Subject: Filter for compressed air lines, G1 1/2

We fit out workshops and spray booths, and we need an in-line coalescing filter that takes water droplets, oil mist and dust out of compressed air. We expect to buy 10,000 a year. It is a middle-priced product: it must last, but it competes with other makes.

It hangs upright from the pipe, which carries it, so please stay under 2.5 kg. The two pipe ends are in line and carry G1 1/2 studs, 22 mm long, that seal on their faces. We can leave up to 150 mm between them. The filter may be 550 mm tall including its drain, with 300 mm free below that.

Our lines are rated at 16 bar, and every housing is tested at 24 bar before it ships. Normal flow is 400 Nm³/h at 7 bar, and a new, dry element should cost no more than 150 mbar at that flow. The air is at 5 to 55 °C and carries compressor oil.

The element is changed once a year, or when the pressure drop reaches 350 mbar. One person should do that by hand, without tools and without disturbing the pipes. It must not be possible to close the filter with the element upside down. If somebody starts to open it under pressure, it must warn them before anything lets go.

Up to 300 ml of liquid collects in a day and must not reach the element. Our operator walks the line daily and looks at the level. The liquid must leave through a hose with a G1/2 stud, 14 mm long. The filters hang along walls, and the air runs to the left on some lines and to the right on others. The level must be readable from the front on both.

**Design reasoning**

**What 16 bar and a yearly change ask for**

The housing has to open by hand, yet hold a large force when shut. A seal about 104 mm across, which leaves room for an element and a ring of clean air, carries π/4 × 104² × 1.6 = 13.6 kN at 16 bar. The element sees far less. At 350 mbar, its closed lower end is pushed down with 0.035 × π/4 × 60² = 99 N, so I take 100 N.

At 7 bar, 400 Nm³/h shrinks to about 50 m³/h. Through 830 mm² that runs at 17 m/s, which sets the size of the narrowest passage.

**Air from the inside outward**

The head stays in the pipe and the bowl hangs below it. Air could pass the element inward or outward. Inward, the merged drops would gather inside the element, next to the clean air. Outward, they sink down its outside and drip into a still sump, while clean air rises round it at about 5 m/s. I choose outward. The inlet duct therefore runs to the middle of the head and turns down into the element's core.

The pack is 250 mm long. The bowl must drop 249 mm to clear the hanging element. A 300 mm pack would need 299 mm and use up all the room below.

**A bowl that opens by hand and warns first**

A bolted flange would hold 13.6 kN easily, but it needs a spanner. A thread does not. I use Tr108 x 4 (P2) with two starts. Its 12 mm of overlap comes free in three turns, where a single start of the same 2 mm pitch would take six. Shear in the thread is about 13,600 / (π × 107 × 12 / 2) = 7 MPa. The two starts also let the bowl seat in two positions, 180° apart, so its window can face the front whichever way the air runs.

The O-ring seals radially in a smooth 104 mm bore, squeezed 20%, so tightness doesn't depend on how hard the bowl is turned. At full pressure, friction holds the thread with roughly 13.6 kN × 0.1 × 53.5 mm = 73 N·m, of which the push down the 4 mm lead takes back 9 N·m. At low pressure someone could still turn it. The ring then leaves its bore after about 4 mm, with about 7 mm of thread still engaged, and air blows off through a 2 mm vent in the collar.

**Metal housing, small window**

A clear plastic bowl would show the level directly. With a 4 mm wall it would carry 1.6 × 47 / 4 = 19 MPa for life, in oil. Cast iron has 2.6 times aluminium's density, which rules it out at similar walls under 2.5 kg. Head and bowl are die-cast in aluminium A380. The barrel's wall is about 3.2 mm near the top, for a hoop stress of 1.6 × 46.8 / 3.2 = 23 MPa. Under the O-ring's groove 2.3 mm remains, at 33 MPa.

The level shows in a copolyester lens near the bowl's foot. Two 5 mm holes, 24 mm apart, let liquid in below and air out above. The lens plugs into a gland, with its O-ring squeezed 23% from the side. Pressure pushes it out with 402 mm² × 1.6 = 640 N, against a die-cast frame and two M3 screws. At 24 bar each screw carries 960 / (2 × 5) = 96 MPa, under half of 304 steel's yield. The frame's bending is still to be worked out.

**An element that cannot go in upside down**

The air meets three turns of 0.5 mm borosilicate microfibre felt, then a thin polyester felt, an expanded stainless tube and a foam sleeve. The layers lie against the outer tube with no gap, because glass fibre tears after very little stretch. That tube's diamonds lie the long way round, so its strands take the push in tension. The inner tube's lie along the axis and tie the end caps together.

Both caps are glass-filled nylon, and epoxy seals the pack into them. The top cap's spigot plugs into the head with an O-ring. Three lugs on that cap rest on the bowl's rim and carry the element. They reach 49.5 mm from the axis and the bowl's bore is 47.4 mm in radius, so an inverted element keeps the bowl from closing.

**Emptying the sump**

A float drain would work unattended, but it puts moving parts in oily dirt, and the operator passes daily anyway. A bought PN16 brass ball valve with an 8 mm bore is simpler, and its handle shows whether it is open. It points straight down. That costs 43 mm of height, which the limit allows, and the floor falls toward it.

**Processes at 10,000 a year**

This volume pays for dies and moulds. The head is cast round three slides, so every hollow must open toward the collar or a port. The bowl is cast round one long slide and needs 1° of draft in its bore. Seats and threads are machined afterwards. Both castings are then impregnated against porosity and coated, red outside and black inside.

The caps and lens are injection moulded, with near-even walls and draft. The top cap's spigot is turned after moulding, so no parting line crosses its seal. The felts are cut from the roll and wound, and the sleeve is cut from foam tube. Support tubes, O-rings, screws, resin and valve are bought.

**Order of assembly**

1. Wind both felts on the inner tube, slide on the outer tube, then turn the inner tube back until the layers lie against the outer one. Add the sleeve.
2. Pot the bottom cap, then the top cap. Fit the spigot's O-ring and push the element into the head.
3. Fit lens, frame and screws to the bowl, then the valve with sealant.
4. Fit the bowl's O-ring, grease the thread and screw the bowl home. Leak test every housing at 24 bar, with the valve open and its outlet plugged.

**Check against the brief**

- **Pipes and space:** met without the hose's coupling. The ports are G1 1/2 with 23.5 mm of thread for 22 mm studs, 132 of 150 mm over the faces. Height is 487 of 550 mm with the valve, and the bowl needs 249 of 300 mm below.
- **Mass:** not shown yet. I estimate about 2.3 kg of the 2.5 kg allowed, before the coupling. First castings are to be weighed together with it.
- **16 bar:** to be tested. The plain walls carry 23 to 33 MPa, and I estimate local peaks of up to about 85 MPa at the window and the vent.
- **24 bar test:** to be tested. The plain walls reach 35 to 50 MPa, but the flat seat and pad at the window bend. With 4.7 mm of metal under the lens's gland and 2.8 mm round the vent, I estimate that local peaks would reach up to about 120 × 1.5 = 180 MPa, past A380's yield of about 160 MPa. The walls there are therefore 6.7 mm and 4 mm. Stress falls at least in step with the wall, which leaves about 180 × 4.7 / 6.7 = 126 MPa at the window and 180 × 2.8 / 4 = 126 MPa at the vent. These are still the housing's weakest places, so first castings are to be watched there at 24 bar.
- **Pressure drop:** to be tested. I estimate 65 to 100 mbar dry at 400 Nm³/h. Nothing on the filter shows when 350 mbar is reached, so the head needs a gauge unless the buyer's lines have one.
- **Oil mist removal:** to be tested, like that of water droplets and dust.
- **5 to 55 °C with oil:** to be tested on the lens.
- **Change by hand, pipes untouched:** missed until the drain hose has a coupling. The filter itself needs no tool, and the bowl comes free in three turns. The drain hose must turn and drop with it, or come off first with a spanner. A bought 16 bar coupling that opens by hand must therefore join hose and valve. For it, 550 − 487 = 63 mm of height and about 0.2 kg are left; whether one so short and light takes the hose's 14 mm stud is to be checked. The effort after a year in service is to be tested.
- **Element upside down:** met; the bowl won't close.
- **Warning under pressure:** met by geometry, with about 7 mm of thread left. The blow-off is to be tested.
- **300 ml of liquid:** met if the sump is drained every day. It holds about 490 ml below the element. Up to 205 ml can then stand unseen below the window, and another day's 300 ml would make 505 ml. The operator must therefore open the drain daily, even when the window looks dry. The brief only has him look, so the buyer must still agree.
- **Level from the front:** met for both flow directions, but missed for levels under about 205 ml, which don't show. The window must reach lower, unless the buyer settles for seeing only a fuller sump. Three thread starts would open in two turns instead of three, but on one flow direction the window would face 60° to the side. Two starts bring it to the front on both. With a bowl 10 mm shorter it would read only from about 160 to 280 ml, and a full day's 300 ml would stand above it. Those 10 mm put π × 38² × 10 = 45 ml more under the window, so that it reads from about 205 to 325 ml. That is to be checked by filling a first bowl.
- **Draining:** the G1/2 outlet is met, with 14.5 mm of thread. The effort is to be tested: the lever is only 17.5 mm long, so each newton metre takes 57 N at its tip.
- **Cost:** not costed; all pieces must be priced before release.

A second limit stays with the user. A valve opened at once into an empty line can put an estimated 3.3 bar across an element due for change. I estimate that the element stands 4.5 to 5 bar, still to be tested, so line valves should be opened slowly.

The model that follows doesn't have the drain hose's coupling yet; it must be chosen before release.

design.py (build123d, millimetres) builds the pieces and their assembly, and ends with product, the parts list, where each made piece names the folder of its shop programs. Its other words: bodies: what moves as one, the first standing still; joins: how the copies of a body hold; joints: a tree, each at 0 in the pose drawn; after: joints that move first; holds_by: the pair that keeps a setting, or hand, or load; stops: copies that meet at the end of a range; order: each copy with the way it comes from, and how far; show: about six seconds of the product at work; stands: false if it is held, hung or bolted down; mounted: what a wall, door or bench holds; comes_out: pulls right out; in_place: wound, tied or threaded where it sits; yearly: how many are made in a year; spec: the ratings, loads, sizes and flows of such a product; lead: screwed in along its way.

FILE: design.py
"""In-line compressed air coalescing filter, G1 1/2, 16 bar, with a level window and a ball drain valve."""
from math import cos, pi, radians, sin, tan

from build123d import *
from build123d.topology import SkipClean


# Threads: major, minor, pitch
PORT_D, PORT_MINOR, PORT_PITCH = 47.803, 44.845, 2.309  # G1 1/2, ISO 228
DRAIN_D, DRAIN_MINOR, DRAIN_PITCH = 20.955, 18.631, 1.814  # ISO 7: Rp1/2 in the bowl, R1/2 on the valve; ISO 228: G1/2 at its outlet
JOINT_D, JOINT_MINOR, JOINT_PITCH = 108, 106, 2  # Tr108 x 4 (P2), ISO 2901, between head and bowl
JOINT_STARTS, JOINT_ANGLE = 2, 30  # two starts let the window face the front on both flow directions
JOINT_CLEAR, JOINT_ROOT_W = 0.25, 0.7  # once coated, 0.22 stays free over each crest and 0.14 between the flanks
JOINT_LEAD, JOINT_DEPTH = JOINT_STARTS * JOINT_PITCH, (JOINT_D - JOINT_MINOR) / 2 + JOINT_CLEAR
FRAME_SCREW_D, FRAME_SCREW_MINOR, FRAME_SCREW_PITCH = 3, 2.5, 0.5  # M3
DRILL_POINT = 0.18  # of the drill's diameter, at 140 degrees
DRAFT = 1
ARROW_L, ARROW_W, ARROW_TIP_L, ARROW_TIP_W, ARROW_H = 32, 2, 5, 7, 0.6

# Head: z runs from the collar's rim to the crown; the inlet looks toward +y
COLLAR_R, RIM_CHAMFER = 60.5, 0.5  # leaves 4 mm of wall round the vent
WAIST_R, WAIST_Z, WAIST_BLEND = 55.5, 45, 130
CROWN_R, CROWN_Z, CROWN_RISE, CROWN_BLEND, CROWN_T = 39.5, 105, 2, 6, 3.5
PORT_Z, PORT_Y = 80, 66
NECK_R, NECK_BLEND = 29.5, 3
FLANGE_R, FLANGE_FLATS, FLANGE_T, FLANGE_DRAFT = 36, 69, 4, 3
FACE_GROOVE_R, FACE_GROOVE_ROUND, FACE_GROOVE_DEPTH = 31.5, 2.5, 1
PORT_MOUTH_D, PORT_THREAD_L, PORT_BORE_L = 48.1, 23.5, 26  # ISO 1179-1: for a 22 mm stud that seals on the face
DUCT_R, DUCT_Y = 20.5, PORT_Y - PORT_BORE_L
INLET_DUCT_W, OUTLET_DUCT_L, HEAD_WALL, HEAD_BLEND = 29, 10, 3, 1.5
MOUTH_D, MOUTH_L = 112, 4  # takes the bowl's lip
JOINT_FROM_Z, JOINT_TO_Z, JOINT_CHAMFER = 5, 17, 0.7  # the threads overlap for three turns
COLLAR_ROOT_R, COLLAR_RELIEF_R = JOINT_D / 2 + JOINT_CLEAR, 54.4
VENT_D, VENT_Z = 2, 19  # whistles and blows the air off once the bowl's O-ring leaves its bore
SEAL_D, LEAD_IN_Z, LEAD_IN_L = 104, 20.5, 2  # bore for the bowl's O-ring
STOP_Z, ROOM_R = 30, 50  # shoulder that stops the bowl
SOCKET_D, SOCKET_Z, SOCKET_L = 40, 40, 13  # takes the cartridge's spigot
SOCKET_FLARE, RISER_R = 0.8, 18.7

# Bowl: the same z as the head; the window looks toward -x
LIP_R, LIP_L, SHOULDER_L = 55.5, 1.5, 6
BARREL_TOP_R, BARREL_MID_R, BARREL_END_R = 50, 47.3, 44  # thicker toward the foot, where the window's seat is cut
BARREL_MID_Z, BOWL_END_Z = -160, -324
BOSS_R, BOSS_Z = 20.5, -329
PANEL_L, PANEL_W, PANEL_H, PANEL_Z = 44, 54, 0.6, -153
NECK_ROOT_R, NECK_RELIEF_R, NOSE_D = JOINT_MINOR / 2 - JOINT_CLEAR, 52.6, SEAL_D - 0.2
BOWL_CORD, BOWL_RING_Z = 3, 25  # O-ring
BOWL_GROOVE_D, BOWL_GROOVE_W = 99.2, 4  # 20% squeeze
BORE_TOP_R, BORE_END_R, BORE_BOW = 47.4, 38.2, 0.6
BORE_MID_R = BORE_TOP_R - (STOP_Z - BARREL_MID_Z) * tan(radians(DRAFT))
DRAIN_THREAD_L, DRAIN_MOUTH_D = 9.5, 21.6  # tapped through, for which ISO 7-1 asks 9.1
WELL_R, WELL_Z, FLOOR_FALL, FLOOR_BLEND = 18, BOSS_Z + DRAIN_THREAD_L, 3, 4  # the floor falls toward the drain

# Level window
WINDOW_Z, WINDOW_X = -262.5, 43
FRAME_L, FRAME_W, FRAME_T, FRAME_DRAFT = 66, 22, 7.5, 4
SEAT_MARGIN, PAD_X, PAD_ROUND, PAD_OVERHANG, PAD_BLEND = 0.5, 33.2, 15, 5, 3
LENS_CENTRES, LENS_H, LENS_PLAY = 23, 6.7, 0.6
LENS_FLANGE_W, LENS_FLANGE_T, REBATE_H = 14.5, 2.5, 2.7
GATE_FLAT = 0.6  # off one end of the flange
GATE_FLAT_X = (LENS_CENTRES + LENS_FLANGE_W) / 2 - GATE_FLAT
CHANNEL_W, CHANNEL_H, LENS_WALL, PRISM_W = 6, 3.3, 2, 2.6
LENS_W = CHANNEL_W + 2 * LENS_WALL
GLAND_W, GLAND_H, GLAND_CHAMFER, WINDOW_CORD = 12.3, 3.1, 0.4, 1.5  # squeezes the lens's O-ring 23% from the side
PILOT_W, PILOT_H, LENS_SKIRT_H = GLAND_W - 0.2, 1, GLAND_H - 0.1
LEVEL_HOLE_D = 5  # one for liquid and one for air, at the channel's ends
LEVEL_HOLE_PITCH = LENS_CENTRES + CHANNEL_W - LEVEL_HOLE_D
FRAME_HOLE_D, FRAME_HOLE_PITCH = 3.4, 52
FRAME_SCREW_L, FRAME_SCREW_HEAD = 12, 6.72  # ISO 10642 M3
FRAME_TAP_L, FRAME_DRILL_L = 5.25, 6  # blind

# Cartridge, from the core outward
PACK_L, CORE_R, CAGE_R, TUBE_T, SLEEVE_R, SLEEVE_T = 250, 28.5, 31.5, 0.4, 32, 4
WRAPS, MEDIA_T, WRAP_GAP, WRAP_FLAT, RAMP_ANGLE, FLEECE_T = 3, 0.5, 0.03, 0.6, 30, 0.5
FLEECE_R = CAGE_R - FLEECE_T  # fleece and media lie against the outer tube, which bears the air's push
WRAP_RISE, RAMP = MEDIA_T + WRAP_GAP, radians(RAMP_ANGLE)
WRAP_RADII = [FLEECE_R - MEDIA_T / 2 - n * WRAP_RISE for n in range(WRAPS, 0, -1)]  # where each turn starts
RAMP_INSET = (WRAP_FLAT * sin(RAMP) + WRAP_RISE) / (1 - cos(RAMP))
RAMP_L = RAMP_INSET * sin(RAMP) - WRAP_FLAT * cos(RAMP)
# Each turn climbs a ramp and then runs round the axis: (flat, radius, angle)
WRAP_PATH = [leg for r in WRAP_RADII
             for leg in ((RAMP_L, r + WRAP_RISE - RAMP_INSET, RAMP_ANGLE), (WRAP_FLAT, r + WRAP_RISE, 360 - RAMP_ANGLE))]
MESH_L, MESH_W, MESH_OPENING = 12, 6, 0.8  # the diamonds' long way runs along the inner tube, and round the outer one against ballooning
MESH_BANDS = 10  # each tube is one piece; its skin is drawn in short bands
CAP_R, CAP_T, CAP_CONE = 34.5, 2.5, 0.5
CAP_WALL, CAP_RIM_H, CAP_FILLET, TROUGH_R = 2, 8, 0.5, 26.5
POTTING_H, BED_H = 6, 1  # the resin's depth, and what lies under the pack's end
SLEEVE_L = PACK_L - 2 * (CAP_RIM_H - BED_H)
SPIGOT_D, SPIGOT_BORE, SPIGOT_L = SOCKET_D - 0.4, 32.5, 13
SPIGOT_TIP_Z = -CAP_T - SPIGOT_L
SPIGOT_CORD, SPIGOT_RING_Z = 2.5, 10.5
SPIGOT_GROOVE_D, SPIGOT_GROOVE_W = 36, 3.4  # 20% squeeze
END_PLAY = 1.5  # between the top cap and the socket's mouth
TOP_CAP_Z = SOCKET_Z - END_PLAY - CAP_CONE - CAP_T
PACK_Z = TOP_CAP_Z - BED_H - PACK_L
LUGS, LUG_W, LUG_PLAY, FIN_R = 3, 3, 0.5, 41.5  # lugs on the top cap, fins on the bottom one
LUG_R, LUG_SEAT, TOE_R = ROOM_R - LUG_PLAY, TOP_CAP_Z - STOP_Z, BORE_TOP_R - LUG_PLAY

# Bought drain valve: x runs from the ball's centre toward the outlet, z along the stem
VALVE_Z, VALVE_TURN = -347, 163
SCREWED_IN = 11  # a turn and a half past hand tight
BODY_D, OUTLET_X = 20.4, 25
INLET_X, INLET_THREAD_X, INLET_CHAMFER = VALVE_Z - BOSS_Z - SCREWED_IN, -11, 1.5
HEX_FLATS, HEX_CORNERS, HEX_FACE_R = 24, 26.6, 11.8  # for a 24 mm spanner
HEX_X, HEX_CONE = 10, 2
STEM_BOSS_D, STEM_BOSS_Z = 11.5, 15.2
STOP_W, STOP_X, STOP_TOP_Z, STOP_DRAFT = 4, 8, 17.8, 5  # stops the handle both ways
OUTLET_THREAD_L, OUTLET_BORE_L = 14.5, 16  # ISO 1179-1: for a 14 mm stud
BALL_D, FLOW_D, STEM_D, KEY_W, KEY_H = 14.5, 8, 8, 6, 10.5
HANDLE_Z, HANDLE_H, SKIRT_H = STEM_BOSS_Z + 0.3, 15, 3
SKIRT_R, HUB_R, HUB_TOP_R = 7.8, 8.4, 6
LEVER_L, LEVER_TOP_L, LEVER_W, LEVER_TOP_W = 17.5, 16.5, 7, 6
SCREW_HEAD_D, SCREW_HEAD_H, SCREW_Z, SCREW_RECESS_D = 8, 3.1, 12.5, 8.6
SCREW_D, SCREW_PITCH, SCREW_L, SCREW_HOLE_D = 4, 0.7, 8, 4.3  # M4

# Planes of revolved outlines, of the vent and of the window's seat
ALONG_X = Plane.YX
INLET = Plane((0, 0, PORT_Z), x_dir=(0, 0, 1), z_dir=(-1, 0, 0))
OUTLET = Plane((0, 0, PORT_Z), x_dir=(0, 0, 1), z_dir=(1, 0, 0))
VENT = Plane((-COLLAR_R, 0, VENT_Z), x_dir=(0, 0, 1), z_dir=(-1, 0, 0))
WINDOW = Plane((-WINDOW_X, 0, WINDOW_Z), x_dir=(0, 0, 1), z_dir=(-1, 0, 0))


def groove(land_r, root_r, middle, width):
    """The corners of an O-ring groove, rising, or falling if the width is negative."""
    return [(land_r, middle - width / 2), (root_r, middle - width / 2), (root_r, middle + width / 2), (land_r, middle + width / 2)]


def round_off(sketch, *corners):
    """Rounds the corners of a sketch that lie nearest to (x, y, radius)."""
    for x, y, radius in corners:
        fillet(sketch.vertices().sort_by_distance((x, y))[0], radius)


def turned(outline, plane=Plane.XZ, mode=Mode.ADD):
    """Revolves corners (radius, height) or (radius, height, fillet) about the upright axis of their plane."""
    with BuildSketch(plane) as half:
        Polygon(*(corner[:2] for corner in outline), align=None)
        round_off(half, *(corner for corner in outline if len(corner) == 3))
    revolve(half.sketch, Axis(plane.origin, plane.y_dir), mode=mode)


def tapped_hole(mouth, major, minor, tap_length, drill_length):
    """A blind hole below the plane of its mouth, with the drill's point."""
    r, core = major / 2, minor / 2
    outline = [(0, 0), (r, 0), (r, -tap_length), (core, -tap_length), (core, -drill_length), (0, -drill_length - DRILL_POINT * minor)]
    turned(outline, Plane(mouth.location * Plane.XZ.location), Mode.SUBTRACT)


def joint_ring(outline, root_r, outward, phase):
    """A turned ring with the joint's thread; its grooves open outward (1) or inward (-1)."""
    rise = JOINT_DEPTH + JOINT_CLEAR
    foot, mouth = JOINT_ROOT_W / 2, JOINT_ROOT_W / 2 + rise * tan(radians(JOINT_ANGLE / 2))
    with BuildPart() as turn:
        with BuildLine():
            Helix(JOINT_LEAD, JOINT_LEAD, root_r)
        with BuildSketch(Plane.XZ):
            Polygon((root_r, -foot), (root_r + outward * rise, -mouth), (root_r + outward * rise, mouth), (root_r, foot), align=None)
        sweep(is_frenet=True)
    with BuildPart() as ring:
        turned(outline)
        for z in range(JOINT_FROM_Z - JOINT_LEAD - JOINT_PITCH, JOINT_TO_Z + JOINT_PITCH, JOINT_PITCH):
            add(Pos(0, 0, z + phase) * turn.part, mode=Mode.SUBTRACT)
    return ring.part


def emboss(body, plane, outline, height):
    """Raises an outline, drawn on a plane through the body, on the side that the plane looks to."""
    with BuildPart() as relief:
        with Locations(plane.z_dir * height):
            add(body)
        with BuildSketch(plane):
            add(outline)
        extrude(amount=COLLAR_R, mode=Mode.INTERSECT)
        add(body)
    return relief.part


def arrow():
    """Points toward -x."""
    tip, barb = -ARROW_L / 2, ARROW_TIP_L - ARROW_L / 2
    with BuildSketch() as sign:
        Polygon((tip, 0), (-tip, 0), (-tip, ARROW_W / 2), (barb, ARROW_W / 2), (barb, ARROW_TIP_W / 2), align=None)
        mirror(about=Plane.XZ)
    return sign.sketch


def head_hollow():
    # The ring space for clean air, and the riser in its middle that feeds the cartridge
    roof_z, boss_y = CROWN_Z - CROWN_T, DUCT_Y - HEAD_WALL
    duct_x, duct_z = INLET_DUCT_W / 2 + HEAD_WALL, PORT_Z - DUCT_R - HEAD_WALL
    with BuildPart() as walls:
        with BuildSketch(Plane.XY.offset(SOCKET_Z)):
            Circle(SOCKET_D / 2 + HEAD_WALL)
        extrude(amount=CROWN_Z - SOCKET_Z, taper=-DRAFT)
        with BuildSketch(Plane.XZ) as arch:
            Polygon((0.8 - duct_x, duct_z), (duct_x - 0.8, duct_z), (duct_x + 0.5, CROWN_Z), (-duct_x - 0.5, CROWN_Z), align=None)
            fillet(arch.vertices().group_by(Axis.Y)[0], DUCT_R / 2)
        extrude(amount=-PORT_Y)
    with BuildPart() as hollow:
        turned([(0, STOP_Z), (ROOM_R, STOP_Z), (ROOM_R - 0.8, WAIST_Z + 11, 20),
                (CROWN_R - 2.4, roof_z, CROWN_BLEND - HEAD_WALL), (0, roof_z + CROWN_RISE)])
        add(walls.part, mode=Mode.SUBTRACT)
        fillet(hollow.edges(Select.NEW), HEAD_BLEND)
        # A boss with a drafted face stands behind each port's thread
        for side in (1, -1):
            with BuildSketch(Plane((0, side * boss_y, PORT_Z), z_dir=(0, side, tan(radians(2 * DRAFT))))):
                Circle(PORT_D / 2 + HEAD_WALL)
            extrude(amount=PORT_Y - boss_y, dir=(0, side, 0), mode=Mode.SUBTRACT)
        turned([(0, SOCKET_Z), (RISER_R, SOCKET_Z), (RISER_R - 1.3, roof_z + CROWN_RISE, 2), (0, roof_z + CROWN_RISE)])
    return hollow.part


def duct(port):
    # The inlet's flat-sided duct runs on into the riser; the outlet's ends in the ring space
    with BuildPart() as passage:
        with BuildSketch(Plane(port.origin + port.y_dir * DUCT_Y, x_dir=port.x_dir, z_dir=-port.y_dir)):
            Circle(DUCT_R)
            if port is INLET:
                Rectangle(PORT_D, INLET_DUCT_W, mode=Mode.INTERSECT)
        extrude(amount=DUCT_Y if port is INLET else OUTLET_DUCT_L, taper=1.5)
    return passage.part


def head_outside():
    """The bell and the tube of the two ports across it, solid."""
    back = PORT_Y - FLANGE_T
    with BuildPart() as head:
        with BuildSketch(OUTLET) as neck:
            Polygon((0, 0), (NECK_R, 0), (NECK_R, back - 1.5), (FLANGE_R, back), (FLANGE_R - 0.2, PORT_Y), (0, PORT_Y), align=None)
            round_off(neck, (NECK_R, back, 1.5), (FLANGE_R, PORT_Y, 0.8))
            # This groove takes the seal between two coupled housings
            with Locations((FACE_GROOVE_R, PORT_Y + FACE_GROOVE_ROUND - FACE_GROOVE_DEPTH)):
                Circle(FACE_GROOVE_ROUND, mode=Mode.SUBTRACT)
            mirror(about=Plane.XZ)
        revolve(axis=Axis(OUTLET.origin, OUTLET.y_dir))
        # Four flats on each flange
        with BuildSketch(Plane.XZ), Locations((0, PORT_Z)):
            across = FLANGE_FLATS + 2 * PORT_Y * tan(radians(FLANGE_DRAFT))
            Rectangle(across, across)
        extrude(amount=PORT_Y + 1, both=True, taper=FLANGE_DRAFT, mode=Mode.INTERSECT)
        turned([(0, 0), (COLLAR_R, 0), (WAIST_R, WAIST_Z, WAIST_BLEND), (CROWN_R, CROWN_Z, CROWN_BLEND),
                (0, CROWN_Z + CROWN_RISE)], Plane.YZ)
        fillet(head.edges(Select.NEW), NECK_BLEND)
    # An arrow on the crown points from inlet to outlet
    return emboss(head.part, Plane((0, 0, CROWN_Z), x_dir=(0, 1, 0), z_dir=(0, 0, 1)), arrow(), ARROW_H)


COLLAR_BORE = [(MOUTH_D / 2, 0), (MOUTH_D / 2, MOUTH_L), (COLLAR_RELIEF_R, JOINT_FROM_Z)]
COLLAR_CREST = [(COLLAR_RELIEF_R, JOINT_FROM_Z), (JOINT_MINOR / 2, JOINT_FROM_Z + JOINT_CHAMFER), (JOINT_MINOR / 2, JOINT_TO_Z)]
SEAL_BORE = [(JOINT_MINOR / 2, LEAD_IN_Z), (SEAL_D / 2, LEAD_IN_Z + LEAD_IN_L), (SEAL_D / 2, STOP_Z)]


def make_head():
    with BuildPart() as head:
        add(head_outside())
        chamfer(head.edges().sort_by(Axis.Z)[0], RIM_CHAMFER)
        # Collar: mouth, thread, relief, lead-in, seal bore and the shoulder that stops the bowl
        turned([(0, 0), *COLLAR_BORE, (COLLAR_RELIEF_R, LEAD_IN_Z), *SEAL_BORE, (0, STOP_Z)], mode=Mode.SUBTRACT)
        with Locations(VENT):
            Hole(VENT_D / 2, COLLAR_R - ROOM_R)
        add(head_hollow(), mode=Mode.SUBTRACT)
        turned([(0, SOCKET_Z), (SOCKET_D / 2 + SOCKET_FLARE, SOCKET_Z), (SOCKET_D / 2, SOCKET_Z + LEAD_IN_L),
                (SOCKET_D / 2, SOCKET_Z + SOCKET_L), (0, SOCKET_Z + SOCKET_L)], mode=Mode.SUBTRACT)
        for port in (INLET, OUTLET):
            turned([(0, DUCT_Y), (PORT_MINOR / 2, DUCT_Y), (PORT_MINOR / 2, PORT_Y - PORT_THREAD_L), (PORT_D / 2, PORT_Y - PORT_THREAD_L),
                    (PORT_D / 2, PORT_Y - (PORT_MOUTH_D - PORT_D) / 2), (PORT_MOUTH_D / 2, PORT_Y), (0, PORT_Y)], port, Mode.SUBTRACT)
            add(duct(port), mode=Mode.SUBTRACT)
        add(joint_ring([*COLLAR_CREST, (MOUTH_D / 2, JOINT_TO_Z), (MOUTH_D / 2, JOINT_FROM_Z)], COLLAR_ROOT_R, -1, JOINT_PITCH / 4))
    return head.part


def bowl_barrel():
    """The bowl's outside, from the lip down to the drain boss."""
    with BuildPart() as barrel:
        with BuildSketch(Plane.YZ) as half:
            with BuildLine():
                side = Spline((BARREL_TOP_R, -SHOULDER_L), (BARREL_MID_R, BARREL_MID_Z), (BARREL_END_R, BOWL_END_Z))
                Polyline(side @ 1, (BOSS_R + 0.3, BOWL_END_Z), (BOSS_R, BOSS_Z), (0, BOSS_Z), (0, 0), (LIP_R, 0), side @ 0)
            make_face()
            round_off(half, (BARREL_TOP_R, -SHOULDER_L, 5), (BARREL_END_R, BOWL_END_Z, 2.5), (BOSS_R, BOWL_END_Z, 1), (BOSS_R, BOSS_Z, 0.8))
        revolve(axis=Axis.Z)
    return barrel.part


def bowl_hollow():
    # The bowl's inside
    floor_z, pad_z = WELL_Z + FLOOR_FALL, WINDOW_Z + FRAME_L / 2 + PAD_OVERHANG
    with BuildPart() as hollow:
        with BuildSketch(Plane.YZ) as half:
            with BuildLine():
                side = SagittaArc((BORE_MID_R, BARREL_MID_Z), (BORE_END_R, floor_z), BORE_BOW)
                Polyline(side @ 1, (WELL_R, WELL_Z), (0, WELL_Z), (0, STOP_Z), (BORE_TOP_R, STOP_Z), side @ 0)
            make_face()
            round_off(half, (BORE_END_R, floor_z, FLOOR_BLEND))
        revolve(axis=Axis.Z)
        # A rounded pad behind the window takes its gland and screws, and blends into the floor
        with BuildSketch(Plane.XY.offset(pad_z)), Locations((-PAD_X - PAD_ROUND, 0)):
            Circle(PAD_ROUND)
        extrude(amount=pad_z - BOWL_END_Z, dir=(0, 0, -1), taper=-DRAFT / 2, mode=Mode.SUBTRACT)
        fillet(hollow.edges(Select.NEW), PAD_BLEND)
    return hollow.part


BOWL_NOSE = [(NOSE_D / 2 - 0.6, STOP_Z), (NOSE_D / 2, STOP_Z - 1)]
NECK_CREST = [(NOSE_D / 2, JOINT_TO_Z), (NECK_RELIEF_R, JOINT_TO_Z), (JOINT_D / 2, JOINT_TO_Z - JOINT_CHAMFER), (JOINT_D / 2, JOINT_FROM_Z)]


def bowl_outside():
    """The barrel with its raised panel, on which an arrow shows the way to loosen it."""
    middle = Plane.YZ.shift_origin((0, 0, PANEL_Z))
    with BuildSketch() as panel:
        RectangleRounded(PANEL_W, PANEL_L, 2)
    return emboss(emboss(bowl_barrel(), middle, panel.sketch, PANEL_H), middle, arrow(), ARROW_H)

def make_bowl():
    with BuildPart() as bowl:
        add(bowl_outside())
        # Neck: nose with the O-ring's groove, thread, relief and lip
        turned([(0, STOP_Z), *BOWL_NOSE, *groove(NOSE_D / 2, BOWL_GROOVE_D / 2, BOWL_RING_Z, -BOWL_GROOVE_W), *NECK_CREST[:2],
                (NECK_RELIEF_R, LIP_L), (LIP_R, LIP_L), (LIP_R, 0), (0, 0)])
        # The window's flat seat, and the gland that the lens plugs into
        with BuildSketch(WINDOW):
            SlotOverall(FRAME_L + 2 * SEAT_MARGIN, FRAME_W + 2 * SEAT_MARGIN)
        extrude(amount=FRAME_T, mode=Mode.SUBTRACT)
        for width, depth, taper in ((GLAND_W, GLAND_H, 0), (GLAND_W + 2 * GLAND_CHAMFER, GLAND_CHAMFER, 45)):
            with BuildSketch(WINDOW):
                SlotCenterToCenter(LENS_CENTRES, width)
            extrude(amount=-depth, taper=taper, mode=Mode.SUBTRACT)
        add(bowl_hollow(), mode=Mode.SUBTRACT)
        with Locations(WINDOW), GridLocations(LEVEL_HOLE_PITCH, 0, 2, 1):
            Hole(LEVEL_HOLE_D / 2, WINDOW_X - PAD_X + 2)
        for place in GridLocations(FRAME_HOLE_PITCH, 0, 2, 1):
            tapped_hole(Plane(WINDOW.location * place), FRAME_SCREW_D, FRAME_SCREW_MINOR, FRAME_TAP_L, FRAME_DRILL_L)
        with Locations(Plane.YX.offset(-BOSS_Z)):
            CounterSinkHole(DRAIN_D / 2, DRAIN_MOUTH_D / 2, DRAIN_THREAD_L, counter_sink_angle=118)
        add(joint_ring([*NECK_CREST, (NOSE_D / 2, JOINT_FROM_Z)], NECK_ROOT_R, 1, -JOINT_PITCH / 4))
    return bowl.part


def lens_step(width, height, draft, z=0, mode=Mode.ADD):
    """A drafted, round-ended step of the lens, or of the room for it."""
    with BuildSketch(Plane.XY.offset(z)) as step:
        SlotCenterToCenter(LENS_CENTRES, width)
    extrude(step.sketch, height, taper=draft, mode=mode)


def make_lens():
    with BuildPart() as lens:
        lens_step(LENS_FLANGE_W, LENS_FLANGE_T, FRAME_DRAFT)
        # The gate lies on a drafted flat, so that its stub stays clear of the frame
        split(bisect_by=Plane((GATE_FLAT_X, 0, 0), z_dir=(1, 0, tan(radians(FRAME_DRAFT)))), keep=Keep.BOTTOM)
        lens_step(LENS_W, LENS_H, DRAFT)
        fillet(lens.edges(Select.NEW).filter_by_position(Axis.Z, 1, LENS_H - 1), LENS_PLAY / 2)
        # The pilot centres it in the bowl and backs the O-ring on the skirt; the liquid stands in the channel
        lens_step(PILOT_W, -PILOT_H, DRAFT)
        lens_step(LENS_W, -LENS_SKIRT_H, DRAFT / 2)
        lens_step(CHANNEL_W, LENS_SKIRT_H + CHANNEL_H, DRAFT, -LENS_SKIRT_H, Mode.SUBTRACT)
        # Upright reflex grooves, which drain: dry they shine, wet they show the bowl's black coat
        with BuildSketch(Plane.XY.offset(CHANNEL_H)), GridLocations(0, PRISM_W + 0.2, 1, 2):
            Rectangle(LENS_CENTRES + 1, PRISM_W)
        extrude(amount=PRISM_W / 2 - 0.1, taper=45, mode=Mode.SUBTRACT)
    return lens.part


def frame_casting():
    with BuildPart() as frame:
        with BuildSketch():
            SlotOverall(FRAME_L, FRAME_W)
        extrude(amount=FRAME_T, taper=FRAME_DRAFT)
        fillet(frame.edges().group_by(Axis.Z)[-1], 1)
        # Rebate for the lens's flange, and the viewing slot
        lens_step(LENS_FLANGE_W + LENS_PLAY, REBATE_H, FRAME_DRAFT, mode=Mode.SUBTRACT)
        lens_step(LENS_W + LENS_PLAY, FRAME_T - REBATE_H, FRAME_DRAFT, REBATE_H, Mode.SUBTRACT)
    return frame.part


def make_window_frame():
    with BuildPart() as frame:
        add(frame_casting())
        with Locations((0, 0, FRAME_T)), GridLocations(FRAME_HOLE_PITCH, 0, 2, 1):
            CounterSinkHole(FRAME_HOLE_D / 2, FRAME_SCREW_HEAD / 2, counter_sink_angle=90)
    return frame.part


# The trough of both caps, in which the pack is potted; z = 0 is its floor
TROUGH = [(CAP_R - CAP_WALL + 0.2, CAP_RIM_H), (CAP_R - CAP_WALL, 0, CAP_FILLET), (TROUGH_R, 0, CAP_FILLET), (TROUGH_R - 0.2, CAP_RIM_H)]
CAP_RIM = [(CAP_R + 0.2, CAP_RIM_H), *TROUGH, (TROUGH_R - CAP_WALL + 0.2, CAP_RIM_H), (TROUGH_R - CAP_WALL, 0, CAP_FILLET)]
TOE = [(TOE_R, LUG_SEAT), (TOE_R - 1, CAP_RIM_H)]
SPIGOT_NOSE = [(SPIGOT_D / 2 - 0.5, SPIGOT_TIP_Z), (SPIGOT_D / 2, SPIGOT_TIP_Z + 1)]


def cap_fins(outline):
    """Radial blades on a cap's rim, with these corners (radius, height)."""
    with BuildPart() as fins:
        with BuildSketch(Plane.XY.offset(CAP_RIM_H)), PolarLocations(CAP_R, LUGS):
            Rectangle(CAP_R, LUG_W)
        extrude(amount=-CAP_RIM_H - CAP_T, taper=DRAFT)
        turned([(CAP_R - CAP_WALL / 2, CAP_RIM_H), (CAP_R - CAP_WALL / 2, outline[0][1]), *outline], mode=Mode.INTERSECT)
    return fins.part


def make_top_cap():
    # The spigot and its groove are turned after moulding, so that no seam runs under the O-ring
    r = SPIGOT_D / 2
    with BuildPart() as cap:
        turned([(CAP_R, -CAP_T), *CAP_RIM, (SPIGOT_BORE / 2 + 0.2, 0, CAP_T), (SPIGOT_BORE / 2, SPIGOT_TIP_Z), *SPIGOT_NOSE,
                *groove(r, SPIGOT_GROOVE_D / 2, -SPIGOT_RING_Z, SPIGOT_GROOVE_W), (r, -CAP_T - CAP_CONE, CAP_FILLET)])
        # The cartridge hangs on the bowl's rim by three lugs, whose toes go into the bowl and centre it
        add(cap_fins([(LUG_R - 0.1, -1), (LUG_R, LUG_SEAT), *TOE]))
    return cap.part


def make_bottom_cap():
    with BuildPart() as cap:
        turned([(0, -CAP_T), (CAP_R, -CAP_T, 1), *CAP_RIM, (0, 0)])
        # Three fins steady the cartridge in the bowl
        add(cap_fins([(FIN_R - 3, 0), (FIN_R, CAP_RIM_H)]))
    return cap.part


def tube(inner_r, thickness, length=PACK_L):
    with BuildPart() as plain:
        with BuildSketch():
            Circle(inner_r + thickness)
            Circle(inner_r, mode=Mode.SUBTRACT)
        extrude(amount=length)
    return plain.part


def make_mesh_tube(inner_r, across, along):
    around, rows = round(2 * pi * inner_r / across), int((PACK_L - 2 * POTTING_H) / along)
    with BuildPart() as opening:
        with BuildSketch(Plane.YZ.offset(inner_r)):
            x, y = MESH_OPENING * across / 2, MESH_OPENING * along / 2
            Polygon((x, 0), (0, y), (-x, 0), (0, -y))
        extrude(amount=1, both=True)
    with BuildPart() as mesh, SkipClean():
        with Locations(*((0, 0, n * PACK_L / MESH_BANDS) for n in range(MESH_BANDS))):
            add(tube(inner_r, TUBE_T, PACK_L / MESH_BANDS))
        with Locations(*(Pos(0, 0, PACK_L / 2 + (row + 1 - rows) * along / 2) * Rot(0, 0, (2 * n + row) * 180 / around)
                         for row in range(2 * rows - 1) for n in range(around))):
            add(opening.part, mode=Mode.SUBTRACT)
    return mesh.part


def make_media():
    # One sheet is wound on in overlapping turns, so that no seam goes through
    with BuildPart() as wrap:
        with BuildSketch():
            with BuildLine():
                start, way = Vector(WRAP_RADII[0], 0), Vector(0, -1)
                for length, radius, angle in WRAP_PATH:
                    flat = Line(start, start + way * length)
                    arc = JernArc(flat @ 1, way, radius, -angle)
                    start, way = arc @ 1, arc % 1
            trace(line_width=MEDIA_T)
        extrude(amount=PACK_L)
    return wrap.part


def make_fleece():
    # It lies downstream of the media and backs it across the mesh; its lap isn't drawn
    return tube(FLEECE_R, FLEECE_T)


def make_sleeve():
    # It lies between the caps' rims and stands out beyond them, so that it drips freely
    return tube(SLEEVE_R, SLEEVE_T, SLEEVE_L)


def make_potting():
    pack = [tube(CORE_R, TUBE_T), make_media(), make_fleece(), tube(CAGE_R, TUBE_T)]
    with BuildPart() as bed:
        turned(TROUGH)
        split(bisect_by=Plane.XY.offset(POTTING_H), keep=Keep.BOTTOM)
        with Locations((0, 0, BED_H)):
            add(pack, mode=Mode.SUBTRACT)
    return bed.part


def make_valve_body():
    r, thread_x, bore_x = DRAIN_D / 2, OUTLET_X - OUTLET_THREAD_L, OUTLET_X - OUTLET_BORE_L
    with BuildPart() as body:
        # The inlet's taper thread wedges tight in the bowl; it is drawn plain
        turned([(0, INLET_X), (r - INLET_CHAMFER, INLET_X), (r, INLET_X + INLET_CHAMFER), (r, INLET_THREAD_X),
                (BODY_D / 2, INLET_THREAD_X + 1), (BODY_D / 2, HEX_X - 1), (HEX_CORNERS / 2, HEX_X + HEX_CONE - 1),
                (HEX_CORNERS / 2, OUTLET_X - 1), (HEX_FACE_R, OUTLET_X), (0, OUTLET_X)], ALONG_X)
        with BuildSketch(Plane.YZ):
            RegularPolygon(HEX_FLATS / 2, 6, major_radius=False, rotation=30)
        extrude(amount=2 * OUTLET_X, both=True, mode=Mode.INTERSECT)
        turned([(0, 0), (STEM_BOSS_D / 2, 0), (STEM_BOSS_D / 2, STEM_BOSS_Z), (0, STEM_BOSS_Z)])
        fillet(body.edges(Select.NEW), 1)
        with BuildSketch(Plane.XZ):
            Polygon((0, 0), (HEX_X + HEX_CONE, 0), (HEX_X + HEX_CONE, HEX_FLATS / 2), (STOP_X, STOP_TOP_Z), (0, STOP_TOP_Z), align=None)
        extrude(amount=STOP_W / 2, both=True, taper=STOP_DRAFT)
        with Locations((0, 0, STEM_BOSS_Z + SKIRT_H)):
            CounterBoreHole(STEM_D / 2, STEM_BOSS_D / 2 + 0.25, SKIRT_H, STEM_BOSS_Z + SKIRT_H)
        turned([(0, INLET_X), (FLOW_D / 2, INLET_X), (FLOW_D / 2, bore_x), (DRAIN_MINOR / 2, bore_x), (DRAIN_MINOR / 2, thread_x),
                (r, thread_x), (r, OUTLET_X), (0, OUTLET_X)], ALONG_X, Mode.SUBTRACT)
        # The valve's own seats, stem seal and thrust washer aren't drawn
        Sphere(BALL_D / 2, mode=Mode.SUBTRACT)
    return body.part


def stem_key():
    # The stem's end with two flats
    with BuildPart() as key:
        with BuildSketch():
            Circle(STEM_D / 2)
            Rectangle(KEY_W, STEM_D, mode=Mode.INTERSECT)
        extrude(amount=KEY_H)
    return key.part


def make_ball():
    # Ball and stem are drawn as one
    with BuildPart() as ball:
        Sphere(BALL_D / 2)
        Cylinder(STEM_D / 2, HANDLE_Z, align=(Align.CENTER, Align.CENTER, Align.MIN))
        with Locations((0, 0, HANDLE_Z)):
            add(stem_key())
        with Locations(Plane.XZ):
            Hole(FLOW_D / 2)
        with Locations((0, 0, HANDLE_Z + KEY_H)):
            Hole(SCREW_D / 2, SCREW_L)
    return ball.part


def make_handle():
    with BuildPart() as handle:
        for z, length, width in ((SKIRT_H, LEVER_L, LEVER_W), (HANDLE_H, LEVER_TOP_L, LEVER_TOP_W)):
            with BuildSketch(Plane.XY.offset(z)):
                RectangleRounded(width, length, 1.5, align=(Align.CENTER, Align.MAX))
        loft()
        turned([(0, 0), (SKIRT_R, 0), (HUB_R, SKIRT_H), (HUB_TOP_R, HANDLE_H), (0, HANDLE_H)])
        fillet(handle.edges().group_by(Axis.Z)[-1], 0.5)
        # The ends of this notch meet the body's stop, shut and open
        with BuildSketch():
            with Locations((-STOP_W / 2, STOP_W / 2)):
                Rectangle(2 * HUB_R, 2 * HUB_R, align=(Align.MIN, Align.MAX))
            Circle(STEM_BOSS_D / 2 - 0.25, mode=Mode.SUBTRACT)
        extrude(amount=SKIRT_H, mode=Mode.SUBTRACT)
        with Locations((0, 0, HANDLE_H)):
            CounterBoreHole(SCREW_HOLE_D / 2, SCREW_RECESS_D / 2, HANDLE_H - SCREW_Z)
        add(stem_key(), mode=Mode.SUBTRACT)
    return handle.part


def make_handle_screw():
    with BuildPart() as screw:
        turned([(0, -SCREW_L), (SCREW_D / 2, -SCREW_L), (SCREW_D / 2, 0), (SCREW_HEAD_D / 2, 0),
                (SCREW_HEAD_D / 2, SCREW_HEAD_H, 1.7), (0, SCREW_HEAD_H)])
        with BuildSketch(Plane.XY.offset(SCREW_HEAD_H)):
            Rectangle(4.4, 1)
            Rectangle(1, 4.4)
        extrude(amount=-1.8, mode=Mode.SUBTRACT)
    return screw.part


def make_o_ring(bore, cord):
    # Each ring is stretched 1 to 3% onto the root of its groove
    with BuildPart() as ring:
        Torus((bore + cord) / 2, cord / 2)
    return ring.part


def make_window_o_ring():
    path = SlotCenterToCenter(LENS_CENTRES, LENS_W + WINDOW_CORD).wire()
    with BuildPart() as ring:
        with BuildSketch(Plane(path @ 0, z_dir=path % 0)):
            Circle(WINDOW_CORD / 2)
        sweep(path=path)
    return ring.part


def make_frame_screw():
    r, head = FRAME_SCREW_D / 2, FRAME_SCREW_HEAD / 2
    with BuildPart() as screw:
        turned([(0, 0), (head, 0), (r, r - head), (r, -FRAME_SCREW_L), (0, -FRAME_SCREW_L)])
        with BuildSketch():
            RegularPolygon(1, 6, major_radius=False)
        extrude(amount=-1.3, mode=Mode.SUBTRACT)
    return screw.part


HOUSING = Pos(0, 0, COLLAR_R) * Rot(0, -90, 0)
PACK = HOUSING * Pos(0, 0, PACK_Z)
BOTTOM_CAP, TOP_CAP = PACK * Pos(0, 0, -BED_H), HOUSING * Pos(0, 0, TOP_CAP_Z) * Rot(180, 0, 0)
SIGHT = HOUSING * WINDOW.location
VALVE = Pos(-VALVE_Z, 0, COLLAR_R) * Rot(VALVE_TURN, 0, 0)

if __name__ == "__main__":
    potting, frame_screw = make_potting(), make_frame_screw()
    assembly = Compound(children=[
        HOUSING * make_head(),  # Head-1
        HOUSING * make_bowl(),  # Bowl-1
        HOUSING * Pos(0, 0, BOWL_RING_Z) * make_o_ring(BOWL_GROOVE_D, BOWL_CORD),  # Bowl O-ring-1
        BOTTOM_CAP * make_bottom_cap(),  # Bottom cap-1
        PACK * make_mesh_tube(CORE_R, MESH_W, MESH_L),  # Inner support tube-1
        PACK * make_media(),  # Filter media-1
        PACK * make_fleece(),  # Nonwoven layer-1
        PACK * make_mesh_tube(CAGE_R, MESH_L, MESH_W),  # Outer support tube-1
        BOTTOM_CAP * Pos(0, 0, CAP_RIM_H) * make_sleeve(),  # Drainage sleeve-1
        BOTTOM_CAP * potting,  # Bottom potting-1
        TOP_CAP * mirror(potting, Plane.XZ),  # Top potting-1
        TOP_CAP * make_top_cap(),  # Top cap-1
        TOP_CAP * Pos(0, 0, -SPIGOT_RING_Z) * make_o_ring(SPIGOT_GROOVE_D, SPIGOT_CORD),  # Spigot O-ring-1
        SIGHT * make_lens(),  # Lens-1
        SIGHT * Pos(0, 0, -(PILOT_H + GLAND_H) / 2) * make_window_o_ring(),  # Window O-ring-1
        SIGHT * make_window_frame(),  # Window frame-1
        *[SIGHT * Pos(side * FRAME_HOLE_PITCH / 2, 0, FRAME_T) * frame_screw for side in (1, -1)],  # Frame screw
        VALVE * make_valve_body(),  # Valve body-1
        VALVE * make_ball(),  # Ball-1
        VALVE * Pos(0, 0, HANDLE_Z) * make_handle(),  # Handle-1
        VALVE * Pos(0, 0, HANDLE_Z + SCREW_Z) * make_handle_screw(),  # Handle screw-1
    ])


def at(frame, x=0, y=0, z=0):
    return list((frame * Pos(x, y, z)).position)


def thread(male, d, pitch, start, end):
    return {"male": male, "d": d, "pitch": pitch, "from": start, "to": end}


BAR, RED = 16, "#cc0d08 paint"
BALL_VALVE = "mini ball valve PN16, brass with PTFE seats, R1/2 taper male x G1/2 female"
MESH = f"filter core tube, expanded stainless mesh {MESH_L} x {MESH_W}"
WOUND = ["Filter media-1", "Nonwoven layer-1"]
POTTED = ["Inner support tube-1", *WOUND, "Outer support tube-1"]
TURNING = ["Ball-1", "Handle-1", "Handle screw-1"]
TO_DRAIN, TO_HEAD = Vector(1, 0, 0), Vector(-1, 0, 0)
STEM_WAY, SIGHT_WAY = Plane(VALVE).z_dir, Plane(SIGHT).z_dir
FREE = 360 * (JOINT_TO_Z - JOINT_FROM_Z) / JOINT_LEAD

product = {
    "name": "Compressed air filter",
    "yearly": 10000,
    "pieces": {
        "Head": {"folder": "head", "material": "aluminium A380", "finish": RED, "inside": "black paint", "threads": [
            thread(False, PORT_D, PORT_PITCH, [0, side * PORT_Y, PORT_Z], [0, side * (PORT_Y - PORT_THREAD_L), PORT_Z]) for side in (1, -1)]},
        "Bowl": {"folder": "bowl", "material": "aluminium A380", "finish": RED, "inside": "black paint", "threads": [
            thread(False, DRAIN_D, DRAIN_PITCH, [0, 0, BOSS_Z], [0, 0, WELL_Z])]},
        "Bowl O-ring": {"bought": "ORING 98x3", "material": "rubber NBR"},
        "Bottom cap": {"folder": "bottom_cap", "material": "PA6-GF30", "finish": "black plastic"},
        **{name: {"bought": f"{MESH}, long way {way}, bore {2 * r:g} x {PACK_L}", "material": "stainless steel 304", "finish": "stainless steel"}
           for name, r, way in (("Inner support tube", CORE_R, "along"), ("Outer support tube", CAGE_R, "round"))},
        "Filter media": {"folder": "media", "material": "felt", "finish": "white felt"},
        "Nonwoven layer": {"folder": "fleece", "material": "felt", "finish": "grey felt"},  # polyester fleece
        "Drainage sleeve": {"folder": "sleeve", "material": "foam", "finish": "blue foam"},
        **{name: {"bought": "two-part epoxy potting resin", "material": "resin", "finish": "grey plastic"}
           for name in ("Bottom potting", "Top potting")},
        "Top cap": {"folder": "top_cap", "material": "PA6-GF30", "finish": "black plastic"},
        "Spigot O-ring": {"bought": "ORING 35x2.5", "material": "rubber NBR"},
        "Lens": {"folder": "lens", "material": "copolyester", "finish": "clear"},
        "Window O-ring": {"bought": "O-ring 24 x 1.5", "material": "rubber NBR", "finish": "black rubber"},
        "Window frame": {"folder": "window_frame", "material": "aluminium A380", "finish": RED},
        "Frame screw": {"bought": "ISO10642 M3x12", "material": "stainless steel 304", "finish": "stainless steel"},
        "Valve body": {"bought": BALL_VALVE, "material": "brass CW617N", "finish": "brass", "threads": [
            thread(True, DRAIN_D, DRAIN_PITCH, [INLET_X, 0, 0], [INLET_THREAD_X, 0, 0]),
            thread(False, DRAIN_D, DRAIN_PITCH, [OUTLET_X, 0, 0], [OUTLET_X - OUTLET_THREAD_L, 0, 0])]},
        "Ball": {"bought": BALL_VALVE, "material": "brass C360", "finish": "chrome", "threads": [
            thread(False, SCREW_D, SCREW_PITCH, [0, 0, HANDLE_Z + KEY_H], [0, 0, HANDLE_Z + KEY_H - SCREW_L])]},
        "Handle": {"bought": BALL_VALVE, "material": "zinc", "finish": "#0a45d0 paint"},
        "Handle screw": {"bought": BALL_VALVE, "material": "cold-heading steel C10C", "finish": "zinc steel", "threads": [
            thread(True, SCREW_D, SCREW_PITCH, [0, 0, 0], [0, 0, -SCREW_L])]},
    },
    "bodies": {
        "head": ["Head-1"],
        "cartridge": ["Top cap-1", "Spigot O-ring-1", *POTTED, "Drainage sleeve-1", "Top potting-1", "Bottom potting-1", "Bottom cap-1"],
        "bowl": ["Bowl-1", "Bowl O-ring-1", "Lens-1", "Window O-ring-1", "Window frame-1", "Frame screw-1", "Frame screw-2", "Valve body-1"],
        "handle": TURNING,
    },

    "joins": [["Valve body-1", "Bowl-1", "glue"],  # anaerobic thread sealant
              *[[f"Frame screw-{n}", "Bowl-1", "glue"] for n in (1, 2)],  # thread locker
              *[[f"{end} potting-1", copy, "glue"] for end in ("Bottom", "Top") for copy in (f"{end} cap-1", *POTTED)]],
    "joints": [
        # The bowl is free after three turns and is then lowered 250 mm, clear of the cartridge, which a hand pulls out of the head
        {"name": "bowl", "type": "screw", "on": "head", "moves": "bowl", "at": at(HOUSING), "axis": TO_DRAIN, "pitch": JOINT_LEAD,
         "range": [0, FREE], "comes_out": True, "holds_by": ["Bowl O-ring-1", "Head-1"]},
        {"name": "cartridge", "type": "slide", "on": "head", "moves": "cartridge", "at": at(HOUSING, z=SOCKET_Z), "axis": TO_DRAIN,
         "range": [0, SOCKET_Z + SOCKET_L], "comes_out": True, "after": {"bowl": FREE}, "holds_by": ["Spigot O-ring-1", "Head-1"]},
        {"name": "drain", "type": "hinge", "on": "bowl", "moves": "handle", "at": at(VALVE), "axis": STEM_WAY,
         "range": [0, 90], "holds_by": ["Valve body-1", "Ball-1"]},
    ],
    "stops": [{"joint": "bowl", "at": 0, "between": ["Bowl-1", "Head-1"]},
              *[{"joint": "drain", "at": angle, "between": ["Handle-1", "Valve body-1"]} for angle in (0, 90)]],
    "order": [
        {"put": ["Head-1"]},
        {"group": "cartridge", "steps": [
            {"put": ["Inner support tube-1"]},
            # Wound tight, the layers go into the outer tube with play; the inner tube is then turned back until they lie against it
            *[{"put": [copy], "in_place": "wound"} for copy in WOUND],
            *[{"put": [copy], "from": TO_DRAIN, "travel": PACK_L + 10} for copy in ("Outer support tube-1", "Drainage sleeve-1")],
            {"group": "bottom", "steps": [{"put": ["Bottom cap-1"]}, {"put": ["Bottom potting-1"], "in_place": "poured"}]},
            {"put": ["@bottom"], "from": TO_DRAIN, "travel": 20},
            {"group": "top", "steps": [{"put": ["Top cap-1"]}, {"put": ["Top potting-1"], "in_place": "poured"}]},
            {"put": ["@top"], "from": TO_HEAD, "travel": 20},
            {"put": ["Spigot O-ring-1"], "from": TO_HEAD, "travel": 20}]},
        {"put": ["@cartridge"], "from": TO_DRAIN, "travel": 70},
        {"group": "bowl", "steps": [
            {"put": ["Bowl-1"]},
            {"group": "lens", "steps": [{"put": ["Lens-1"]}, {"put": ["Window O-ring-1"], "from": -SIGHT_WAY, "travel": 10}]},
            *[{"put": copies, "from": SIGHT_WAY, "travel": 20}
              for copies in (["@lens"], ["Window frame-1"], ["Frame screw-1", "Frame screw-2"])],
            {"put": ["Valve body-1", *TURNING], "from": TO_DRAIN, "travel": 20},
            {"put": ["Bowl O-ring-1"], "from": TO_HEAD, "travel": 20}]},
        {"put": ["@bowl"], "from": TO_DRAIN, "travel": PACK_L + 10, "lead": JOINT_LEAD, "at": at(HOUSING)},
    ],
    "show": [{"move": {"drain": 90}, "seconds": 1.2}, {"move": {"bowl": FREE}, "seconds": 2},
             {"move": {"bowl": 0}, "seconds": 2}, {"move": {"drain": 0}, "seconds": 1.2}],
    "stands": False,
    "mounted": ["Head-1"],
    "spec": {
        "size": [480, 125, None],
        "grams": 2300,
        "mates": [["Head-1", "G1 1/2"], ["Valve body-1", "G1/2"]],
        "loads": [*[{"in": copy, "bar": BAR} for copy in ("Head-1", "Bowl-1", "Lens-1", "Valve body-1")],
                  {"on": "Bottom cap-1", "newtons": 100, "way": TO_DRAIN, "at": at(BOTTOM_CAP)},  # a clogged cartridge
                  {"joint": "drain", "newton_metres": 2}],
        # The air passes through the pores of media, fleece and sleeve, which are drawn solid; the water carries oil
        "flows": [{"of": "air", "bar": BAR, "in": at(HOUSING, 0, PORT_Y - 5, PORT_Z), "out": at(HOUSING, 0, 5 - PORT_Y, PORT_Z)},
                  {"of": "water", "bar": BAR, "in": at(VALVE, INLET_X + 2), "out": at(VALVE, OUTLET_X - 2),
                   "open": {"drain": 90}, "shut": {"drain": 0}, "bore": FLOW_D}],
    },
}
